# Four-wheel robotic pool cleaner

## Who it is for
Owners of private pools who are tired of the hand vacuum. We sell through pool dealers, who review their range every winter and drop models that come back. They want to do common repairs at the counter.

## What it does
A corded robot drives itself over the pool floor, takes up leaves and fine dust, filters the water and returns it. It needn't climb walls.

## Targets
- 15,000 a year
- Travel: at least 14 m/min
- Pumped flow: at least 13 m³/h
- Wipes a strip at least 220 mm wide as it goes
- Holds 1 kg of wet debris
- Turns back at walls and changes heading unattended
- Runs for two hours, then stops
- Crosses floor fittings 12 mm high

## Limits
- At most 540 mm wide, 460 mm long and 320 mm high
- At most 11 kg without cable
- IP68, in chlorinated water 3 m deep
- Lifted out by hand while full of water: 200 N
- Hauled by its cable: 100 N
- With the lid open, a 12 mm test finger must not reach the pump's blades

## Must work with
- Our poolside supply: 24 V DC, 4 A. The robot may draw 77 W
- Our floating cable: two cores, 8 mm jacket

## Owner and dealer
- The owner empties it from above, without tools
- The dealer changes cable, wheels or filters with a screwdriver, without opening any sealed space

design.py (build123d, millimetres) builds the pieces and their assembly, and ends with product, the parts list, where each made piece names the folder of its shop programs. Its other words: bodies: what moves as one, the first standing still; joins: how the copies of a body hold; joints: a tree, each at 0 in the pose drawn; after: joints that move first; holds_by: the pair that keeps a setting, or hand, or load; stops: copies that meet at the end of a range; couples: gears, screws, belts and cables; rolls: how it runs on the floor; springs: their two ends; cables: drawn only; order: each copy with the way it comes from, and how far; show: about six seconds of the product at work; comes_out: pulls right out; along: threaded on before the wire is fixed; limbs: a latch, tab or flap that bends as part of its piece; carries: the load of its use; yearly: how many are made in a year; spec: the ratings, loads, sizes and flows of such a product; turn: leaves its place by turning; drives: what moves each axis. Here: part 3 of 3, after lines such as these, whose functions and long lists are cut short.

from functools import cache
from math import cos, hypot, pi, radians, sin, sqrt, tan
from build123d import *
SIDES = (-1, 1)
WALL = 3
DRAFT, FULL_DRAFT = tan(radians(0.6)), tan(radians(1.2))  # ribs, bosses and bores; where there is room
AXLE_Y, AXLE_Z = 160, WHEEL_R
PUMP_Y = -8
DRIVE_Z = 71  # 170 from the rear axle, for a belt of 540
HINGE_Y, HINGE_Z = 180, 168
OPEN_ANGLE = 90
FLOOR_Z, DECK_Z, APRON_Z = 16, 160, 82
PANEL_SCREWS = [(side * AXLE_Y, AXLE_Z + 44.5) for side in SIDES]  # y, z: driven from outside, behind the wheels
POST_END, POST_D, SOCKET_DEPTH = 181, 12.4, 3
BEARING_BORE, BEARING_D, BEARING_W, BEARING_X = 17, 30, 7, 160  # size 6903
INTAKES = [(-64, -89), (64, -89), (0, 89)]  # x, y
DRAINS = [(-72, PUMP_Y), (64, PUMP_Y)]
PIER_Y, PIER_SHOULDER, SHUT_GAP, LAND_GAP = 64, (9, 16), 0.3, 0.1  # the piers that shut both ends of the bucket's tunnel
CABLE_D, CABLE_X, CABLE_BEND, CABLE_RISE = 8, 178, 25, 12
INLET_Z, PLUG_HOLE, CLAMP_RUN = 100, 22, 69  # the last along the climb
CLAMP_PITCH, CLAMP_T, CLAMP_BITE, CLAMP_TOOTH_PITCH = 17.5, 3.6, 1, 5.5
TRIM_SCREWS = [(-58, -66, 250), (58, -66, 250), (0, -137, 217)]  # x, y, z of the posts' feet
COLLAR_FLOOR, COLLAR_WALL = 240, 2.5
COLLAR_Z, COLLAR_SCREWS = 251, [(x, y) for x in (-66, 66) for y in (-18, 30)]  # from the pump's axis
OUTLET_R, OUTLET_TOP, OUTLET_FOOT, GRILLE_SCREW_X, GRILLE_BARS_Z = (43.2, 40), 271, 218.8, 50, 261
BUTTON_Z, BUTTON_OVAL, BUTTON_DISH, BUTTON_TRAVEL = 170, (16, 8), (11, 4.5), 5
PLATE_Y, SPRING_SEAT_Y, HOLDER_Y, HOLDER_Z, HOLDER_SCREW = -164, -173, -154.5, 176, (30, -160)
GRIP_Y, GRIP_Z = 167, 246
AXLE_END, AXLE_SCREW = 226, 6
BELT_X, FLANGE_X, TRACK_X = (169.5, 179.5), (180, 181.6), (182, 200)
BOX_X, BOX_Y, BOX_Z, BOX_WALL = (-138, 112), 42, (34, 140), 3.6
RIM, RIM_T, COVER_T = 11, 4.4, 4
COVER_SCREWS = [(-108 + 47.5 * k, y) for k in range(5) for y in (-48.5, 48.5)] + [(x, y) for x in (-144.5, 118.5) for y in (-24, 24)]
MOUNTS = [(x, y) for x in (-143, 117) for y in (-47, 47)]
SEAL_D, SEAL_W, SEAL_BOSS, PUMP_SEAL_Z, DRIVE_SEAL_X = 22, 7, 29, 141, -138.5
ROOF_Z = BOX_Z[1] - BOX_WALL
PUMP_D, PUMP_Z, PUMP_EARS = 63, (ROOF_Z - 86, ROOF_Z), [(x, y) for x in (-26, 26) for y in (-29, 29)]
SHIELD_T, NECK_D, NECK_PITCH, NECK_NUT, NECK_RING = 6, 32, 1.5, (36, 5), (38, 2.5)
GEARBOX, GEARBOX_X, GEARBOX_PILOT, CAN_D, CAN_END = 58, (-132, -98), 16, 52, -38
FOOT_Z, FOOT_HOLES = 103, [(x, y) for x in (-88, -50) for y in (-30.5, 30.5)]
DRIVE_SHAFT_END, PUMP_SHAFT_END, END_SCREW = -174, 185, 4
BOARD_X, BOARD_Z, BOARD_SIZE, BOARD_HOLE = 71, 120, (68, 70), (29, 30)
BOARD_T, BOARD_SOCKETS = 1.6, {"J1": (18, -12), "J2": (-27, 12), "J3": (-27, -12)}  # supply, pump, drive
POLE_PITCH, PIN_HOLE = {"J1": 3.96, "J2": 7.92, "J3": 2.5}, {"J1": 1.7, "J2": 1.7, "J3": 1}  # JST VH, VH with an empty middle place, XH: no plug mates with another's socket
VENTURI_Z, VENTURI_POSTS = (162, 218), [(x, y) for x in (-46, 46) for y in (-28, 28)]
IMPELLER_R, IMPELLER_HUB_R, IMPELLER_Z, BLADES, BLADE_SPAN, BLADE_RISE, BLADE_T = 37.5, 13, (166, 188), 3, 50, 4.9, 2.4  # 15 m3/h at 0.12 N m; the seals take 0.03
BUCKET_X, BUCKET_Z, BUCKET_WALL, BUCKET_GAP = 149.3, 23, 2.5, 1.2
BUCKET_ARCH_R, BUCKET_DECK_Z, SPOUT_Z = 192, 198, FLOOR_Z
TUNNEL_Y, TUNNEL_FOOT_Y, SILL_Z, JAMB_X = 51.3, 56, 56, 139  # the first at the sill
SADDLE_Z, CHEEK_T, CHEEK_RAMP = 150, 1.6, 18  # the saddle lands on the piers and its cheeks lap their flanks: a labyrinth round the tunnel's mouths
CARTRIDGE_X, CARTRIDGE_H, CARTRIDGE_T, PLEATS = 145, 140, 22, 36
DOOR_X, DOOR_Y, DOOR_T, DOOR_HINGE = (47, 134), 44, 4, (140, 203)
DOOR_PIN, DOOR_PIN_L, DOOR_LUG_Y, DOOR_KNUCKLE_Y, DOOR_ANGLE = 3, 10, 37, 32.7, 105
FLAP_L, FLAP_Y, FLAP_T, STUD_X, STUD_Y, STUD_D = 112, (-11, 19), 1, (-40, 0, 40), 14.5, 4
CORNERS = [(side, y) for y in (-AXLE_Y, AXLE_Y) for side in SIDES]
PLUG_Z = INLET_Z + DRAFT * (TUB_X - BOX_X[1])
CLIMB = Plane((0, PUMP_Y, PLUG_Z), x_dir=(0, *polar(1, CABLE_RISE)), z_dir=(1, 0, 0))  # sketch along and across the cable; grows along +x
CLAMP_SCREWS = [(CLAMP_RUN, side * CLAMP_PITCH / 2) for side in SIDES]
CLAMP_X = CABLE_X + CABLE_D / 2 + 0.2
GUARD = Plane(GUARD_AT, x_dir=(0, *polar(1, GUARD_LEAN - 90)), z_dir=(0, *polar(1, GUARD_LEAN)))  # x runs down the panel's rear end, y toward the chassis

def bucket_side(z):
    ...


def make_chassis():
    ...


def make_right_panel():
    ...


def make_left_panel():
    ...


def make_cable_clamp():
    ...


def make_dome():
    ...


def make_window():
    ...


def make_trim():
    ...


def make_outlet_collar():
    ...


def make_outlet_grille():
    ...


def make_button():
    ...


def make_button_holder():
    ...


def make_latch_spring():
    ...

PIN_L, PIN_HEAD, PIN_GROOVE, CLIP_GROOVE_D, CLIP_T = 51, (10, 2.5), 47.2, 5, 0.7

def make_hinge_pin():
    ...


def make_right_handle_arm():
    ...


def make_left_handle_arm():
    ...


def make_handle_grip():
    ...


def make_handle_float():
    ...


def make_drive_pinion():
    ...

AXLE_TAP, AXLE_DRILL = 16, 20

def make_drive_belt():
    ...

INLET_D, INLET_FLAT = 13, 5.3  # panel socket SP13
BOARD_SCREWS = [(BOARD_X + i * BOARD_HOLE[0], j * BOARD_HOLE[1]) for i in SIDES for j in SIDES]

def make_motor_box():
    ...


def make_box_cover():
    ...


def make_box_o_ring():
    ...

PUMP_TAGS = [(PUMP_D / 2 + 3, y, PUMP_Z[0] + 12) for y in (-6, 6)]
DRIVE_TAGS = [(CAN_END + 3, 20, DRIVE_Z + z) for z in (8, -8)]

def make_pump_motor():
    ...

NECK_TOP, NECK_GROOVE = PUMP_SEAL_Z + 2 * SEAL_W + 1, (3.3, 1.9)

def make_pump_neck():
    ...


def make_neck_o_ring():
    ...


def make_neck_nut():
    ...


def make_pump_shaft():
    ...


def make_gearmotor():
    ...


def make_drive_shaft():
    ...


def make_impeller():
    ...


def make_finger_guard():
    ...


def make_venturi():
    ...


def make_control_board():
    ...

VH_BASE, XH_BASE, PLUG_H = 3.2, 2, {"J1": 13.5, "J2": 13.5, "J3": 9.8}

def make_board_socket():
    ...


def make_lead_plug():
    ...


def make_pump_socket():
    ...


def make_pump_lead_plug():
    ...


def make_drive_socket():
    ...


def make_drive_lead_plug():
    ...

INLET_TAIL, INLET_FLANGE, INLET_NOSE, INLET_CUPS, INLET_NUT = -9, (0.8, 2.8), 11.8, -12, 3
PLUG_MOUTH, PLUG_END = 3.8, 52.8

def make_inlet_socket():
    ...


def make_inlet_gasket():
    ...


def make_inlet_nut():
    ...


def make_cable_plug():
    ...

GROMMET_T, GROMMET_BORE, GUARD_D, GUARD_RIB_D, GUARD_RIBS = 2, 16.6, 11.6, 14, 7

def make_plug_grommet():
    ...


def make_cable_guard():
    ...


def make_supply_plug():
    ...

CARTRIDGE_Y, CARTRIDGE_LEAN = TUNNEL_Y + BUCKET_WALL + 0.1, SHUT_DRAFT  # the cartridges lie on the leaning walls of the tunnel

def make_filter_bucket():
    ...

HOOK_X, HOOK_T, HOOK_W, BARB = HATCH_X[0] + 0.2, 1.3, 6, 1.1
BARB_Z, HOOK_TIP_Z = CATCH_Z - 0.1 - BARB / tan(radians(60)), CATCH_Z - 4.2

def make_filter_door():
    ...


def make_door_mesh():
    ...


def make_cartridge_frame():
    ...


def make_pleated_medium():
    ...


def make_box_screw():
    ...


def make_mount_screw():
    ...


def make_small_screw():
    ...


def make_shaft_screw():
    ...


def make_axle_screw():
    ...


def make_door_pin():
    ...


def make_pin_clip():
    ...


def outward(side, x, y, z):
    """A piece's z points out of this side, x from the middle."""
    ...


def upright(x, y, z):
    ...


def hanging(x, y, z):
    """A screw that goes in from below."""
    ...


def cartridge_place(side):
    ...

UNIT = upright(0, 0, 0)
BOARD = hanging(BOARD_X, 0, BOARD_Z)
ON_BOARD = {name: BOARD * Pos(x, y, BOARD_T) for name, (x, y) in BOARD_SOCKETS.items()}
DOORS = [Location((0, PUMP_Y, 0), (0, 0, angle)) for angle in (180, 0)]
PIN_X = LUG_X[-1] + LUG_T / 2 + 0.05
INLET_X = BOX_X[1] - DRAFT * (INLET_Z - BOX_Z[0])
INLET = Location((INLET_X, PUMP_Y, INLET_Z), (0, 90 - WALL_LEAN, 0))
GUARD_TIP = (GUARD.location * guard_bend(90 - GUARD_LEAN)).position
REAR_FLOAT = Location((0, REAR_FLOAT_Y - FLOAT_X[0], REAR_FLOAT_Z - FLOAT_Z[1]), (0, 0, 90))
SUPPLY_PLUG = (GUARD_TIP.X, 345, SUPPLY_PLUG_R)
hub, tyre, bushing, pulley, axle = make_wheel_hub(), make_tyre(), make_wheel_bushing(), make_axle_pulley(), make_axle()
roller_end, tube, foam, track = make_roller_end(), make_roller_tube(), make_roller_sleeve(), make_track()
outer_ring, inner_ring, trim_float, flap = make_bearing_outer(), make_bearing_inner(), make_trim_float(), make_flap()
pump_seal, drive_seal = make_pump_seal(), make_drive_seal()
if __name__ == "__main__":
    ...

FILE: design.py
    door, mesh, door_pin, frame, medium = make_filter_door(), make_door_mesh(), make_door_pin(), make_cartridge_frame(), make_pleated_medium()
    box_screw, mount_screw = make_box_screw(), make_mount_screw()
    small_screw, shaft_screw, axle_screw, pin, clip = make_small_screw(), make_shaft_screw(), make_axle_screw(), make_hinge_pin(), make_pin_clip()
    assembly = Compound(children=[
        Location() * make_chassis(),  # Chassis-1
        Location() * make_left_panel(),  # Left panel-1
        Location() * make_right_panel(),  # Right panel-1
        *[place * trim_float for place in (Rot(0, 0, 180), Location(), REAR_FLOAT)],  # Trim float
        *[outward(side, POST_END + WALL, y, z) * mount_screw for side in SIDES for y, z in PANEL_SCREWS],  # Panel screw
        *[Location((x, y, FLOOR_Z), (0, 180, 0)) * flap for x, y in DRAINS],  # Drain flap
        *[outward(side, BEARING_X, y, AXLE_Z) * outer_ring for side, y in CORNERS],  # Bearing outer ring
        *[outward(side, BEARING_X, y, AXLE_Z) * inner_ring for side, y in CORNERS],  # Bearing inner ring
        *[outward(1, 0, y, AXLE_Z) * axle for y in (-AXLE_Y, AXLE_Y)],  # Axle
        *[outward(1, 0, y, AXLE_Z) * tube for y in (-AXLE_Y, AXLE_Y)],  # Roller tube
        *[outward(1, 0, y, AXLE_Z) * foam for y in (-AXLE_Y, AXLE_Y)],  # Roller sleeve
        *[outward(side, 0, y, AXLE_Z) * roller_end for side, y in CORNERS],  # Roller end
        *[outward(side, 0, y, AXLE_Z) * pulley for side, y in CORNERS],  # Axle pulley
        *[outward(side, 0, y, AXLE_Z) * bushing for side, y in CORNERS],  # Wheel bushing
        *[outward(side, 0, y, AXLE_Z) * hub for side, y in CORNERS],  # Wheel hub
        *[outward(side, 0, y, AXLE_Z) * tyre for side, y in CORNERS],  # Tyre
        *[outward(side, AXLE_END + WALL, y, AXLE_Z) * axle_screw for side, y in CORNERS],  # Axle screw
        *[Location((side * sum(TRACK_X) / 2, 0, AXLE_Z)) * track for side in SIDES],  # Track
        Location() * make_drive_belt(),  # Drive belt-1
        outward(-1, 0, PUMP_Y, DRIVE_Z) * make_drive_pinion(),  # Drive pinion-1
        UNIT * make_motor_box(),  # Motor box-1
        UNIT * make_box_cover(),  # Box cover-1
        UNIT * make_box_o_ring(),  # Box O-ring-1
        *[upright(0, 0, PUMP_SEAL_Z + k * SEAL_W) * pump_seal for k in range(2)],  # Pump seal
        *[outward(-1, k * SEAL_W - DRIVE_SEAL_X, PUMP_Y, DRIVE_Z) * drive_seal for k in range(2)],  # Drive seal
        UNIT * make_pump_motor(),  # Pump motor-1
        UNIT * make_pump_neck(),  # Pump neck-1
        upright(0, 0, ROOF_Z - NECK_GROOVE[1] / 2) * make_neck_o_ring(),  # Neck O-ring-1
        upright(0, 0, BOX_Z[1]) * make_neck_nut(),  # Neck nut-1
        UNIT * make_pump_shaft(),  # Pump shaft-1
        UNIT * make_gearmotor(),  # Gearmotor-1
        outward(-1, 0, PUMP_Y, DRIVE_Z) * make_drive_shaft(),  # Drive shaft-1
        UNIT * make_finger_guard(),  # Finger guard-1
        UNIT * make_impeller(),  # Impeller-1
        UNIT * make_venturi(),  # Venturi-1
        upright(0, 0, IMPELLER_Z[1]) * shaft_screw,  # Shaft screw-1
        outward(-1, 2.5 - DRIVE_SHAFT_END, PUMP_Y, DRIVE_Z) * shaft_screw,  # Shaft screw-2
        BOARD * make_control_board(),  # Control board-1
        ON_BOARD["J1"] * make_board_socket(),  # Board socket-1
        ON_BOARD["J1"] * make_lead_plug(),  # Lead plug-1
        ON_BOARD["J2"] * make_pump_socket(),  # Pump socket-1
        ON_BOARD["J2"] * make_pump_lead_plug(),  # Pump lead plug-1
        ON_BOARD["J3"] * make_drive_socket(),  # Drive socket-1
        ON_BOARD["J3"] * make_drive_lead_plug(),  # Drive lead plug-1
        INLET * make_inlet_socket(),  # Inlet socket-1
        INLET * make_inlet_gasket(),  # Inlet gasket-1
        INLET * Pos(0, 0, -BOX_WALL - INLET_NUT) * make_inlet_nut(),  # Inlet nut-1
        INLET * make_cable_plug(),  # Cable plug-1
        *[hanging(x, y, BOX_Z[0] - COVER_T) * box_screw for x, y in COVER_SCREWS],  # Cover screw
        *[hanging(x, y, DRIVE_Z + GEARBOX / 2) * box_screw for x, y in FOOT_HOLES],  # Gearmotor screw
        *[hanging(x, y, BOARD_Z - BOARD_T) * small_screw for x, y in BOARD_SCREWS],  # Board screw
        *[upright(x, y, VENTURI_Z[0] + WALL) * box_screw for x, y in VENTURI_POSTS],  # Venturi screw
        *[upright(x, y, BOX_Z[0] + RIM_T) * mount_screw for x, y in MOUNTS],  # Mount screw
        outward(1, bucket_side(PLUG_Z) + SHUT_GAP + WALL, PUMP_Y, PLUG_Z) * make_plug_grommet(),  # Plug grommet-1
        CLIMB.location * Pos(CLAMP_RUN, 0, CLAMP_X) * make_cable_clamp(),  # Cable clamp-1
        *[CLIMB.location * Pos(*at, CLAMP_X + CLAMP_T) * box_screw for at in CLAMP_SCREWS],  # Clamp screw
        GUARD.location * make_cable_guard(),  # Cable guard-1
        Location(SUPPLY_PLUG, (-90, 0, 0)) * make_supply_plug(),  # Supply plug-1
        Location() * make_filter_bucket(),  # Filter bucket-1
        *[Location((x, y, BUCKET_Z + WALL), (0, 0, 180 * (y > 0))) * flap for x, y in INTAKES],  # Intake flap
        *[cartridge_place(side) * frame for side in SIDES],  # Cartridge frame
        *[cartridge_place(side) * medium for side in SIDES],  # Pleated medium
        *[place * door for place in DOORS],  # Filter door
        *[place * mesh for place in DOORS],  # Door mesh
        *[place * Location((DOOR_HINGE[0], end * (DOOR_LUG_Y + 2.5), DOOR_HINGE[1]), (90 * end, 0, 0)) * door_pin for place in DOORS for end in SIDES],  # Door pin
        Location() * make_dome(),  # Dome-1
        Location() * make_window(),  # Window-1
        Location() * make_trim(),  # Trim-1
        *[hanging(x, y - PUMP_Y, z - 2.5) * small_screw for x, y, z in TRIM_SCREWS],  # Trim screw
        Location() * make_outlet_collar(),  # Outlet collar-1
        *[hanging(x, y, COLLAR_Z) * small_screw for x, y in COLLAR_SCREWS],  # Collar screw
        UNIT * make_outlet_grille(),  # Outlet grille-1
        *[hanging(side * GRILLE_SCREW_X, 0, COLLAR_FLOOR) * small_screw for side in SIDES],  # Grille screw
        Location() * make_button(),  # Button-1
        Location((0, SPRING_SEAT_Y, BUTTON_Z), (-90, 0, 0)) * make_latch_spring(),  # Latch spring-1
        Location() * make_button_holder(),  # Button holder-1
        *[hanging(side * HOLDER_SCREW[0], HOLDER_SCREW[1] - PUMP_Y, HOLDER_Z) * small_screw for side in SIDES],  # Holder screw
        Location() * make_left_handle_arm(),  # Left handle arm-1
        Location() * make_right_handle_arm(),  # Right handle arm-1
        Location((0, GRIP_Y, GRIP_Z)) * make_handle_grip(),  # Handle grip-1
        Location((0, GRIP_Y, GRIP_Z)) * make_handle_float(),  # Handle float-1
        *[outward(side, PIN_X, HINGE_Y, HINGE_Z) * pin for side in SIDES],  # Hinge pin
        *[outward(side, PIN_X - PIN_GROOVE - CLIP_T - 0.05, HINGE_Y, HINGE_Z) * Rot(0, 0, 90 - 90 * side) * clip for side in SIDES],  # Pin clip
    ])

GREY, TEAL, DARK, WHITE, STEEL = "#c3cbcf plastic", "#3f87a8 plastic", "#23262b plastic", "#e4e6e2 plastic", "stainless steel 316"
UP, DOWN, LEFT, RIGHT, FORWARD, BACK = [0, 0, 1], [0, 0, -1], [-1, 0, 0], [1, 0, 0], [0, -1, 0], [0, 1, 0]
WET_BEARING = "ball bearing 6903, 17 x 30 x 7, acetal races with stainless balls"
PUMP_MOTOR = "brushed DC pump motor 24 V 63 W 2700 rpm, ball bearings, 8 mm stainless shaft, anodised end shield with M32 x 1.5 neck"
GEARMOTOR = "brushed DC gear motor 22 V 14 W 55 rpm, 55:1, with foot plate and 16 mm pilot, 10 mm stainless shaft in two ball bearings"


def made(name, material, finish, folder=None, **more):
    return {name: {"folder": folder or name.lower().replace(" ", "_"), "material": material, "finish": finish, **more}}


def bought(names, what, material, finish=None, **more):
    return {name: {"bought": what, "material": material, "finish": finish or material, **more} for name in names.split(", ")}


def thread(male, d, pitch, start, end):
    return {"male": male, "d": d, "pitch": pitch, "from": [0, 0, start], "to": [0, 0, end]}


def copies(name, *numbers):
    return [f"{name}-{k}" for k in numbers]


def put(names, way, travel):
    return {"put": names if isinstance(names, list) else [names], "from": way, "travel": travel}


def axle_body(k):
    ends = (2 * k - 1, 2 * k)
    once = [f"{name}-{k}" for name in ("Axle", "Roller tube", "Roller sleeve")]
    return once + [c for name in ("Roller end", "Axle pulley", "Wheel bushing", "Wheel hub", "Tyre", "Axle screw", "Bearing inner ring") for c in copies(name, *ends)]


def lead(colour, *points, d=1.8):
    """One core inside the motor box, through (place, direction) pairs."""
    return {"d": d, "finish": colour + " plastic", "through": [["frame", [x, y + PUMP_Y, z], way] for (x, y, z), way in points]}

def climbing(run, x, heading):
    """A point of the cable behind the right panel, and its way there: 0 is outward, 90 up the climb."""
    return ["frame", list(CLIMB.from_local_coords((run, 0, x))), list(CLIMB.z_dir * cos(radians(heading)) + CLIMB.x_dir * sin(radians(heading)))]


def pole(name, k):
    """Where a core leaves a plug on the board."""
    x, y = BOARD_SOCKETS[name]
    return (BOARD_X + x, (k - 0.5) * POLE_PITCH[name] - y, BOARD_Z - BOARD_T - PLUG_H[name])


def corner_steps(name, travel):
    return [put(copies(name, 1, 3), LEFT, travel), put(copies(name, 2, 4), RIGHT, travel)]


def flap_limb(name, copy, x, y, z, up, angle):
    """The free part of a flap on the port at x, y; it opens upward (1) or downward (-1)."""
    inward, root = (1 if y < 0 else -1), STUD_Y - STUD_D
    return {"name": name, "of": copy, "box": [[-FLAP_L / 2 - 1, FLAP_Y[0] - 1, -1], [FLAP_L / 2 + 1, root, FLAP_T + 1]], "at": [x, y + inward * root, z + up * FLAP_T / 2], "axis": [-inward * up, 0, 0], "range": [0, angle]}


INTAKE_LIFT, DRAIN_LIFT = 45, 30
INTAKES_OPEN = {f"intake {k}": INTAKE_LIFT for k in (1, 2, 3)}
CATCH_BEND = 6
SOCKETS, PLUGS = ["Board socket-1", "Pump socket-1", "Drive socket-1"], ["Lead plug-1", "Pump lead plug-1", "Drive lead plug-1"]

product = {
    "name": "Corded four-wheel robotic pool cleaner",
    "yearly": 15000,
    "pieces": {
        **made("Chassis", "ABS", GREY), **made("Left panel", "ABS", GREY), **made("Right panel", "ABS", GREY),
        **made("Trim float", "foam", "white foam"),
        **made("Drain flap", "rubber EPDM", "grey rubber", "flap"), **made("Intake flap", "rubber EPDM", "grey rubber", "flap"),
        **made("Axle", STEEL, STEEL, threads=[thread(False, AXLE_SCREW, 1, s * AXLE_END, s * (AXLE_END - AXLE_TAP)) for s in SIDES]),
        **made("Roller tube", "PVC", GREY), **made("Roller end", "PVC", "#5d7697 plastic"), **made("Roller sleeve", "foam", "#93a3bd foam"),
        **made("Axle pulley", "acetal (POM)", WHITE), **made("Drive pinion", "acetal (POM)", WHITE), **made("Wheel bushing", "acetal (POM)", WHITE),
        **made("Wheel hub", "ABS", "#a9b1ba plastic"), **made("Tyre", "TPU", "#aeb4bc rubber"),
        **made("Motor box", "PP", DARK), **made("Box cover", "PP", DARK),
        **made("Impeller", "PP-GF30", "#e8dcb8 plastic"), **made("Venturi", "ABS", DARK), **made("Finger guard", "ABS", DARK),
        **made("Control board", "FR4", "green"), **made("Cable clamp", "acetal (POM)", WHITE),
        **made("Filter bucket", "ABS", WHITE), **made("Filter door", "ABS", GREY), **made("Cartridge frame", "ABS", GREY),
        **made("Dome", "ABS", TEAL), **made("Window", "PC", "clear"), **made("Trim", "ABS", "chrome"),
        **made("Outlet collar", "ABS", DARK), **made("Outlet grille", "ABS", TEAL),
        **made("Button", "acetal (POM)", DARK), **made("Button holder", "ABS", DARK), **made("Latch spring", "stainless steel 304", "stainless steel 304"),
        **made("Left handle arm", "ABS", TEAL), **made("Right handle arm", "ABS", TEAL), **made("Handle grip", "ABS", TEAL), **made("Handle float", "foam", "white foam"),
        **made("Hinge pin", STEEL, STEEL),
        **bought("Bearing outer ring", WET_BEARING, "acetal (POM)", WHITE, grams=4), **bought("Bearing inner ring", WET_BEARING, "acetal (POM)", WHITE, grams=1),
        **bought("Track", "polyurethane timing belt T10 x 840 x 18 with cleats", "TPU", "#d9dcdc rubber", grams=65),
        **bought("Drive belt", "polyurethane timing belt T10 x 540 x 10", "TPU", "#d9dcdc rubber", grams=20),
        **bought("Box O-ring", "O-ring 204 x 3, NBR, 50 Shore A", "rubber NBR", "black rubber"),
        **bought("Pump seal", "radial shaft seal 8 x 22 x 7, NBR, stainless spring", "rubber NBR", "black rubber", grams=4),
        **bought("Drive seal", "radial shaft seal 10 x 22 x 7, NBR, stainless spring", "rubber NBR", "black rubber", grams=4),
        **bought("Pump motor", PUMP_MOTOR, "steel", "blackened steel", grams=1050),
        **bought("Pump neck", PUMP_MOTOR, "aluminium 6061-T6", "anodised aluminium", grams=100, threads=[thread(True, NECK_D, NECK_PITCH, NECK_TOP, ROOF_Z + 1)]),
        **bought("Neck O-ring", "O-ring 38 x 2.5, NBR", "rubber NBR", "black rubber"),
        **bought("Neck nut", "gland lock nut M32 x 1.5", STEEL, threads=[thread(False, NECK_D, NECK_PITCH, 0, NECK_NUT[1])]),
        **bought("Pump shaft", PUMP_MOTOR, STEEL, grams=55, threads=[thread(False, END_SCREW, 0.7, PUMP_SHAFT_END, PUMP_SHAFT_END - 12)]),
        **bought("Gearmotor", GEARMOTOR, "steel", "zinc steel", grams=1100),
        **bought("Drive shaft", GEARMOTOR, STEEL, grams=40, threads=[thread(False, END_SCREW, 0.7, -DRIVE_SHAFT_END, -DRIVE_SHAFT_END - 12)]),
        **bought("Board socket", "JST VH header B2P-VH, 2 poles, 10 A", "PA6", WHITE, grams=1), **bought("Lead plug", "JST VH plug VHR-2N, 2 poles, 10 A", "PA6", WHITE, grams=1),
        **bought("Pump socket", "JST VH header B2P3-VH, 2 poles in 3 places, 10 A", "PA6", WHITE, grams=1), **bought("Pump lead plug", "JST VH plug VHR-3N, 2 poles in 3 places, 10 A", "PA6", WHITE, grams=1),
        **bought("Drive socket", "JST XH header B2B-XH-A, 2 poles, 3 A", "PA6", WHITE, grams=0.3), **bought("Drive lead plug", "JST XH plug XHP-2, 2 poles, 3 A", "PA6", WHITE, grams=0.3),
        **bought("Inlet socket", "keyed panel socket SP13, 2 poles, 13 A, IP68", "PA6", DARK, grams=5,
                 threads=[thread(True, INLET_D, 1, 0, INLET_TAIL), thread(True, INLET_D, 1, INLET_FLANGE[1], INLET_NOSE)]),
        **bought("Inlet gasket", "flat gasket 13 x 19 x 1, EPDM", "rubber EPDM", "black rubber"),
        **bought("Inlet nut", "panel nut M13 x 1", "PA6", DARK, threads=[thread(False, INLET_D, 1, 0, INLET_NUT)]),
        **bought("Cable plug", "keyed cable plug SP13 with screw collar and gland, 2 poles, 13 A, IP68, for 8 mm cable", "PA6", DARK, grams=12,
                 threads=[thread(False, INLET_D, 1, PLUG_MOUTH, INLET_NOSE)]),
        **bought("Cable guard", "angled slot-in bend guard for 8 mm cable", "rubber EPDM", "black rubber"),
        **bought("Plug grommet", "open grommet 16 x 22 x 3", "rubber EPDM", "black rubber"),
        **bought("Supply plug", "keyed 2-pole plug with screw collar, 24 V 10 A", "PA6", DARK, grams=30),
        **bought("Pleated medium", "pleated cellulose-polyester filter medium, 0.18 m2", "filter felt", "white felt", grams=70),
        **bought("Door mesh", "woven polyester filter mesh", "filter fabric", "dark grey fabric", grams=1),
        **bought("Door pin", f"coiled spring pin {DOOR_PIN} x {DOOR_PIN_L}, ISO 8751", STEEL), **bought("Pin clip", f"DIN6799 {CLIP_GROOVE_D}", STEEL),
        **bought("Panel screw, Mount screw", "TAPPING 4.2x19", STEEL), **bought("Cover screw, Gearmotor screw, Venturi screw, Clamp screw", "TAPPING 4.2x16", STEEL),
        **bought("Board screw, Trim screw, Collar screw, Grille screw, Holder screw", "TAPPING 2.9x9.5", STEEL),
        **bought("Shaft screw", "ISO7045 M4x12 with locking patch", STEEL), **bought("Axle screw", "ISO7045 M6x16 with locking patch", STEEL),
    },
    "bodies": {
        "frame": ["Chassis-1"],
        "front axle": axle_body(1),
        "rear axle": axle_body(2),
        "drive output": ["Drive shaft-1", "Drive pinion-1", "Shaft screw-2"],
        "impeller": ["Pump shaft-1", "Impeller-1", "Shaft screw-1"],
        "dome": ["Dome-1", "Window-1", "Trim-1", "Outlet collar-1", "Outlet grille-1", "Button holder-1", "Latch spring-1", *copies("Trim screw", 1, 2, 3),
                 *copies("Collar screw", 1, 2, 3, 4), *copies("Grille screw", 1, 2), *copies("Holder screw", 1, 2)],
        "button": ["Button-1"],
        "handle": ["Left handle arm-1", "Right handle arm-1", "Handle grip-1", "Handle float-1"],
        "bucket": ["Filter bucket-1", *copies("Intake flap", 1, 2, 3), *copies("Door pin", 1, 2, 3, 4)],
        "left door": ["Filter door-1", "Door mesh-1"],
        "right door": ["Filter door-2", "Door mesh-2"],
        "front cartridge": ["Cartridge frame-1", "Pleated medium-1"],
        "rear cartridge": ["Cartridge frame-2", "Pleated medium-2"],
    },
    "joins": [
        *[[f"Tyre-{k}", f"Wheel hub-{k}", "press"] for k in (1, 2, 3, 4)],
        *[[f"Roller end-{k}", f"Roller tube-{(k + 1) // 2}", "glue"] for k in (1, 2, 3, 4)],
        *[[f"Roller sleeve-{k}", f"Roller tube-{k}", "press"] for k in (1, 2)],
        *[[f"Bearing outer ring-{k}", "Chassis-1", "press"] for k in (1, 2, 3, 4)],
        *[[f"Bearing inner ring-{k}", f"Axle pulley-{k}", "press"] for k in (1, 2, 3, 4)],
        *[[seal, "Pump neck-1", "press"] for seal in copies("Pump seal", 1, 2)],
        *[[seal, "Motor box-1", "press"] for seal in copies("Drive seal", 1, 2)],
        ["Plug grommet-1", "Chassis-1", "snap"],
        *[[socket, "Control board-1", "solder"] for socket in SOCKETS],
        *[[plug, socket, "press"] for plug, socket in zip(PLUGS, SOCKETS)],  # each also clicks over its socket's latch
        *[[flap, "Chassis-1", "snap"] for flap in copies("Drain flap", 1, 2)],
        *[[flap, "Filter bucket-1", "snap"] for flap in copies("Intake flap", 1, 2, 3)],
        *[[f"Trim float-{k}", "Chassis-1", "press"] for k in (1, 2, 3)],
        *[[f"Door pin-{k}", "Filter bucket-1", "press"] for k in (1, 2, 3, 4)],  # sold 3.2 across, they spring into their holes
        *[[f"Door mesh-{k}", f"Filter door-{k}", "glue"] for k in (1, 2)],
        *[[f"Pleated medium-{k}", f"Cartridge frame-{k}", "glue"] for k in (1, 2)],
        *[[f"Pin clip-{k}", f"Hinge pin-{k}", "snap"] for k in (1, 2)],
        ["Handle grip-1", "Left handle arm-1", "glue"], ["Handle grip-1", "Right handle arm-1", "glue"],
    ],
    "joints": [
        {"name": "drive", "type": "hinge", "on": "frame", "moves": "drive output", "at": [-BEARING_X, PUMP_Y, DRIVE_Z], "axis": RIGHT},
        {"name": "rear axle", "type": "hinge", "on": "frame", "moves": "rear axle", "at": [0, AXLE_Y, AXLE_Z], "axis": RIGHT},
        {"name": "front axle", "type": "hinge", "on": "frame", "moves": "front axle", "at": [0, -AXLE_Y, AXLE_Z], "axis": RIGHT},
        {"name": "pump", "type": "hinge", "on": "frame", "moves": "impeller", "at": [0, PUMP_Y, PUMP_Z[1]], "axis": UP},
        {"name": "handle", "type": "hinge", "on": "frame", "moves": "handle", "at": [0, HINGE_Y, HINGE_Z], "axis": LEFT, "range": [0, OPEN_ANGLE], "holds_by": "hand"},
        {"name": "dome", "type": "hinge", "on": "frame", "moves": "dome", "at": [0, HINGE_Y, HINGE_Z], "axis": LEFT, "range": [0, OPEN_ANGLE], "holds_by": "hand",
         "after": {"button": BUTTON_TRAVEL, "handle": OPEN_ANGLE}},
        {"name": "button", "type": "slide", "on": "dome", "moves": "button", "at": [0, PLATE_Y, BUTTON_Z], "axis": BACK, "range": [0, BUTTON_TRAVEL]},
        # A hand only lifts bucket and cartridges: their weight seats them, and the dome and the doors' tabs keep them in
        {"name": "bucket", "type": "slide", "on": "frame", "moves": "bucket", "at": [0, 0, BUCKET_Z], "axis": UP, "range": [0, 220], "comes_out": True, "holds_by": "hand",
         "after": {"button": BUTTON_TRAVEL, "handle": OPEN_ANGLE, "dome": OPEN_ANGLE}},
        *[{"name": name, "type": "hinge", "on": "bucket", "moves": name, "at": [side * DOOR_HINGE[0], PUMP_Y, DOOR_HINGE[1]], "axis": [0, side, 0], "range": [0, DOOR_ANGLE], "holds_by": "hand",
           "after": {"button": BUTTON_TRAVEL, "handle": OPEN_ANGLE, "dome": OPEN_ANGLE, name + " catch": CATCH_BEND}} for side, name in zip(SIDES, ("left door", "right door"))],
        *[{"name": name, "type": "slide", "on": "bucket", "moves": name, "at": [0, PUMP_Y + side * CARTRIDGE_Y, SILL_Z], "axis": [0, -side * CARTRIDGE_LEAN, 1], "range": [0, CARTRIDGE_H + 5], "comes_out": True, "holds_by": "hand",
           "after": {"button": BUTTON_TRAVEL, "handle": OPEN_ANGLE, "dome": OPEN_ANGLE, "left door": DOOR_ANGLE, "right door": DOOR_ANGLE}} for side, name in zip(SIDES, ("front cartridge", "rear cartridge"))],
    ],
    "limbs": [
        *[{"name": name + " catch", "of": f"Filter door-{k}", "box": [[HOOK_X - 1.5, -HOOK_W - 0.2, HOOK_TIP_Z - 1], [HOOK_X + 2, HOOK_W + 0.2, BUCKET_DECK_Z - 0.2]],
           "at": [side * (HOOK_X + HOOK_T / 2), PUMP_Y, BUCKET_DECK_Z], "axis": [0, -side, 0], "range": [0, CATCH_BEND]} for k, side, name in ((1, -1, "left door"), (2, 1, "right door"))],
        # The pump's suction lifts the intake flaps; the drain flaps open when the machine leaves the water.
        *[flap_limb(f"intake {k}", f"Intake flap-{k}", x, y, BUCKET_Z + WALL, 1, INTAKE_LIFT) for k, (x, y) in enumerate(INTAKES, 1)],
        *[flap_limb(f"drain {k}", f"Drain flap-{k}", x, y, FLOOR_Z, -1, DRAIN_LIFT) for k, (x, y) in enumerate(DRAINS, 1)],
    ],
    "stops": [
        *[{"joint": "handle", "at": angle, "between": ["Right handle arm-1", "Chassis-1"]} for angle in (0, OPEN_ANGLE)],
        *[{"joint": "dome", "at": angle, "between": ["Dome-1", "Chassis-1"]} for angle in (0, OPEN_ANGLE)],
        {"joint": "button", "at": 0, "between": ["Button-1", "Dome-1"]}, {"joint": "button", "at": BUTTON_TRAVEL, "between": ["Button-1", "Button holder-1"]},
        {"joint": "bucket", "at": 0, "between": ["Filter bucket-1", "Chassis-1"]},
        *[{"joint": name, "at": angle, "between": [f"Filter door-{k}", "Filter bucket-1"]} for k, name in ((1, "left door"), (2, "right door")) for angle in (0, DOOR_ANGLE)],
        *[{"joint": name, "at": 0, "between": [f"Cartridge frame-{k}", "Filter bucket-1"]} for k, name in ((1, "front cartridge"), (2, "rear cartridge"))],
    ],
    "couples": [  # toothed belts on fixed centres: they drive by their teeth, and the pressed bearings leave the pulleys no radial play
        {"follows": "rear axle", "drive": "drive", "between": ["Axle pulley-3", "Drive pinion-1"], "belt": "Drive belt-1"},
        {"follows": "front axle", "drive": "rear axle", "between": ["Axle pulley-1", "Axle pulley-3"], "belt": "Track-1"},
        {"follows": "front axle", "drive": "rear axle", "between": ["Axle pulley-2", "Axle pulley-4"], "belt": "Track-2"},
    ],
    "drives": [
        {"joint": "drive", "by": ["Gearmotor-1", "Drive shaft-1"], "rated": 1.2, "peak": 2.4, "speed": 330},
        {"joint": "pump", "by": ["Pump motor-1", "Pump shaft-1"], "rated": 0.15, "peak": 0.22, "speed": 16200},
    ],
    "rolls": {"along": FORWARD, "wheels": [["front axle", "Tyre-1"], ["front axle", "Tyre-2"], ["rear axle", "Tyre-3"], ["rear axle", "Tyre-4"]], "driven_by": "rear axle"},
    "carries": [{"on": ["Filter bucket-1"], "newtons": 10}],  # wet debris
    "springs": [{"copy": "Latch spring-1", "from": ["button", [0, SPRING_SEAT_Y, BUTTON_Z]], "to": ["dome", [0, HOLDER_Y, BUTTON_Z]]}],
    # Rail 24 V DC, 4 A: from the poolside supply, whose switch is the stop, through the floating cable and the sealed plug to J1 and a 5 A fuse.
    # Rail 5 V, 30 mA: regulator on the board; it feeds the microcontroller, the shunts' amplifiers and the two tilt switches that sense walls.
    # Pump motor, 2.62 A: low-side MOSFET with flyback diode, shunt and amplifier (1 V per A), socket J2 for 10 A, two cores.
    # Gearmotor, 0.63 A: H-bridge whose shunt limits it to 1.5 A, socket J3 for 3 A, two cores.
    # Whole robot, 77 W: a shunt and amplifier (1 V per A) in the supply's return; above 3.2 A the controller slows the pump.
    # The controller's program, which is not part of this design, reverses the drive on a timer, or sooner when a switch feels a wall, and cuts both motors on overload and after two hours.
    # For a turn the pump pauses and the drive reverses: the handle end lifts, the front tyres slip, and the left one, which bears more, swings the machine with 0.4 N m until the jet sets it down.
    # The cable is 15.24 m long and comes with its guard and both plugs on it; a short length is drawn, with the supply's plug on the floor
    "cables": [
        {"d": CABLE_D, "finish": "blue rubber", "through": [
            climbing(0, INLET_X + PLUG_END, 0), climbing(CABLE_BEND, INLET_X + PLUG_END + CABLE_BEND, 90), climbing(CLAMP_RUN - 10, CABLE_X, 90),
            climbing(CLAMP_RUN + 14, CABLE_X, 90), *[["frame", list(GUARD.from_local_coords((0, 0, z))), list(GUARD.z_dir)] for z in (-12, GROMMET_T)],
            *[["frame", list(place), way] for place, way in ((GUARD_TIP, UP), (GUARD_TIP + Vector(0, 30, 30), BACK), (SUPPLY_PLUG, BACK))]]},
        *[lead(colour, ((INLET_X + INLET_CUPS, 4 * k - 2, INLET_Z), LEFT), ((74, 4 * k - 2, 88), DOWN), ((81, 4 * k + 4, 78), [1, 1, 0]), (pole("J1", k), UP), d=2.2)
          for k, colour in enumerate(("red", "black"))],
        *[lead(colour, (pole("J2", k), DOWN), (PUMP_TAGS[k], LEFT)) for k, colour in enumerate(("red", "black"))],
        *[lead(colour, (pole("J3", 1 - k), DOWN), ((28, 30, DRIVE_TAGS[k][2]), [-1, 0.4, 0]), ((0, 34.7, DRIVE_TAGS[k][2]), LEFT), ((-24, 31, DRIVE_TAGS[k][2]), [-1, -0.5, 0]), (DRIVE_TAGS[k], [-0.6, -1, 0]))
          for k, colour in enumerate(("red", "black"))],
    ],
    "order": [
        put("Chassis-1", UP, 50),
        put(copies("Drain flap", 1, 2), DOWN, 15),
        put("Trim float-3", DOWN, 150),
        *[put([f"Bearing outer ring-{k}", f"Bearing inner ring-{k}"], [side, 0, 0], 30) for k, (side, y) in enumerate(CORNERS, 1)],
        {"group": "motor unit", "steps": [
            put("Motor box-1", UP, 50),
            *[put(f"Drive seal-{k}", LEFT, 30) for k in (1, 2)],
            {"put": ["Gearmotor-1", "Drive shaft-1"], "path": [[42, 0, 0], [0, 0, -90]]},
            put(copies("Gearmotor screw", 1, 2, 3, 4), DOWN, 100),
            {"group": "pump", "steps": [put(["Pump motor-1", "Pump neck-1", "Pump shaft-1"], UP, 10), *[put(f"Pump seal-{k}", UP, 50) for k in (1, 2)], put("Neck O-ring-1", UP, 55)]},
            put("@pump", DOWN, 160), put("Neck nut-1", UP, 50),
            {"group": "board", "steps": [put("Control board-1", DOWN, 10), put(SOCKETS, DOWN, 20)]},
            put("@board", DOWN, 100), put(copies("Board screw", 1, 2, 3, 4), DOWN, 100),
            put("Inlet gasket-1", RIGHT, 10), put("Inlet socket-1", RIGHT, 30), {"put": ["Inlet nut-1"], "path": [[-11, 0, 0], [0, 0, -90]]},
            put(PLUGS, DOWN, 90),
            put("Box O-ring-1", DOWN, 15), put("Box cover-1", DOWN, 20), put(copies("Cover screw", *range(1, len(COVER_SCREWS) + 1)), DOWN, 25),
            put("Finger guard-1", UP, 50), put("Impeller-1", UP, 30), put("Shaft screw-1", UP, 20), put("Venturi-1", UP, 40), put(copies("Venturi screw", 1, 2, 3, 4), UP, 70),
        ]},
        {"put": ["@motor unit"], "path": [[25, 0, 0], [0, 0, 190]]},
        put(copies("Mount screw", 1, 2, 3, 4), UP, 190),
        put("Drive pinion-1", LEFT, 45), put("Shaft screw-2", LEFT, 25),
        *[step for k in (1, 2) for step in (
            {"group": f"roller {k}", "steps": [put(f"Roller tube-{k}", UP, 10), put(f"Roller sleeve-{k}", RIGHT, 270), put(f"Roller end-{2 * k - 1}", LEFT, 25), put(f"Roller end-{2 * k}", RIGHT, 25)]},
            put(f"@roller {k}", DOWN, 90), put(f"Axle-{k}", RIGHT, 460))],
        put("Drive belt-1", LEFT, 70),
        *corner_steps("Axle pulley", 75),
        put("Track-1", LEFT, 50), put("Track-2", RIGHT, 50),
        *corner_steps("Wheel bushing", 30),
        put("Cable plug-1", [1, 0, DRAFT], 95), put("Plug grommet-1", RIGHT, 55), put("Cable clamp-1", RIGHT, 20), put(copies("Clamp screw", 1, 2), RIGHT, 25),
        put("Trim float-1", LEFT, 30), put("Trim float-2", RIGHT, 30),
        put("Left panel-1", LEFT, 70), {"group": "right side", "steps": [put("Right panel-1", RIGHT, 10), put("Cable guard-1", LEFT, 25)]}, put("@right side", RIGHT, 70),
        put(copies("Panel screw", 1, 2), LEFT, 60), put(copies("Panel screw", 3, 4), RIGHT, 60),
        *[step for k, (side, y) in enumerate(CORNERS, 1) for step in (
            {"group": f"wheel {k}", "steps": [put(f"Wheel hub-{k}", UP, 10), put(f"Tyre-{k}", [-side, 0, 0], 25)]}, put(f"@wheel {k}", [side, 0, 0], 30))],
        *corner_steps("Axle screw", 35),
        {"group": "bucket", "steps": [
            put("Filter bucket-1", UP, 10),
            *[{"put": [f"Intake flap-{k}"], "path": [[0, 0, 8], [0, 8 if y > 0 else -6, 0], [0, 0, 220]]} for k, (x, y) in enumerate(INTAKES, 1)],
            *[step for k, side in enumerate(SIDES, 1) for step in (
                {"group": f"cartridge {k}", "steps": [put(f"Cartridge frame-{k}", UP, 10), put(f"Pleated medium-{k}", [0, side, CARTRIDGE_LEAN], 30)]},
                put(f"@cartridge {k}", [0, -side * CARTRIDGE_LEAN, 1], 185))],
            *[step for k in (1, 2) for step in (
                {"group": f"door {k}", "steps": [put(f"Filter door-{k}", UP, 10), put(f"Door mesh-{k}", DOWN, 20)]}, {"put": [f"@door {k}"], "path": [[2 * k - 3, 0, 0], [0, 0, 55]]},
                put(f"Door pin-{2 * k - 1}", [0, 3 - 2 * k, 0], 14), put(f"Door pin-{2 * k}", [0, 2 * k - 3, 0], 14))],
        ]},
        put("@bucket", UP, 220),
        {"group": "dome", "steps": [
            put("Dome-1", UP, 10), put("Window-1", UP, 50), put("Trim-1", UP, 60), put(copies("Trim screw", 1, 2, 3), DOWN, 130),
            {"group": "outlet", "steps": [put("Outlet collar-1", UP, 10), put("Outlet grille-1", UP, 40), put(copies("Grille screw", 1, 2), DOWN, 35)]},
            put("@outlet", DOWN, 140), put(copies("Collar screw", 1, 2, 3, 4), DOWN, 130),
            {"put": ["Button-1"], "path": [[0, 45, 0], [0, 0, -60]]}, {"put": ["Latch spring-1"], "path": [[0, 26, 0], [0, 0, -50]]},
            {"put": ["Button holder-1"], "path": [[0, 20, 0], [0, 0, -50]]}, put(copies("Holder screw", 1, 2), DOWN, 55),
        ]},
        {**put("@dome", UP, 110), "turn": {"at": [0, PLATE_Y - 9, BUTTON_Z + 12], "axis": RIGHT, "angle": 6.5}},  # hooked in at the front, then let down at the rear
        {"group": "handle", "steps": [put("Handle grip-1", UP, 10), put("Handle float-1", RIGHT, 255), put("Left handle arm-1", LEFT, 75), put("Right handle arm-1", RIGHT, 75)]},
        put("@handle", UP, 130),
        put("Hinge pin-1", LEFT, 55), put("Hinge pin-2", RIGHT, 55), put(copies("Pin clip", 1, 2), UP, 20),
        put("Supply plug-1", UP, 30),
    ],
    "show": [
        {"move": {"drive": 500, "pump": 4320, **INTAKES_OPEN}, "seconds": 1.6, "steady": True},
        {"move": {"drive": 0, "pump": 8640}, "seconds": 1.6, "steady": True},
        {"move": {"handle": OPEN_ANGLE, "button": BUTTON_TRAVEL, **dict.fromkeys(INTAKES_OPEN, 0)}, "seconds": 0.7},
        {"move": {"dome": OPEN_ANGLE}, "seconds": 1},
        {"move": {"bucket": 220, "button": 0}, "seconds": 1},
    ],
    "spec": {
        "grams": 9770, "volts": 24, "watts": 77, "ip": 68,
        "flows": [  # up to the porous cartridge, and from behind it to the outlet
            {"of": "water", "bar": 0.1, "in": [*INTAKES[-1], SPOUT_Z + 2], "out": [0, INTAKES[-1][1], SADDLE_Z], "open": INTAKES_OPEN, "bore": 8},
            {"of": "water", "bar": 0.1, "in": [80, PUMP_Y + 30, SADDLE_Z + 20], "out": [12, PUMP_Y + 28, OUTLET_TOP - 2], "bore": 8},
        ],
        "loads": [
            {"on": "Handle grip-1", "newtons": 200, "way": UP},  # lifted from the pool, full of water
            {"on": "Cable clamp-1", "newtons": 100, "way": list(CLIMB.x_dir)},  # hauled by its cable
            {"in": "Motor box-1", "bar": 0.3},  # 3 m of water, which presses from outside
        ],
    },
}
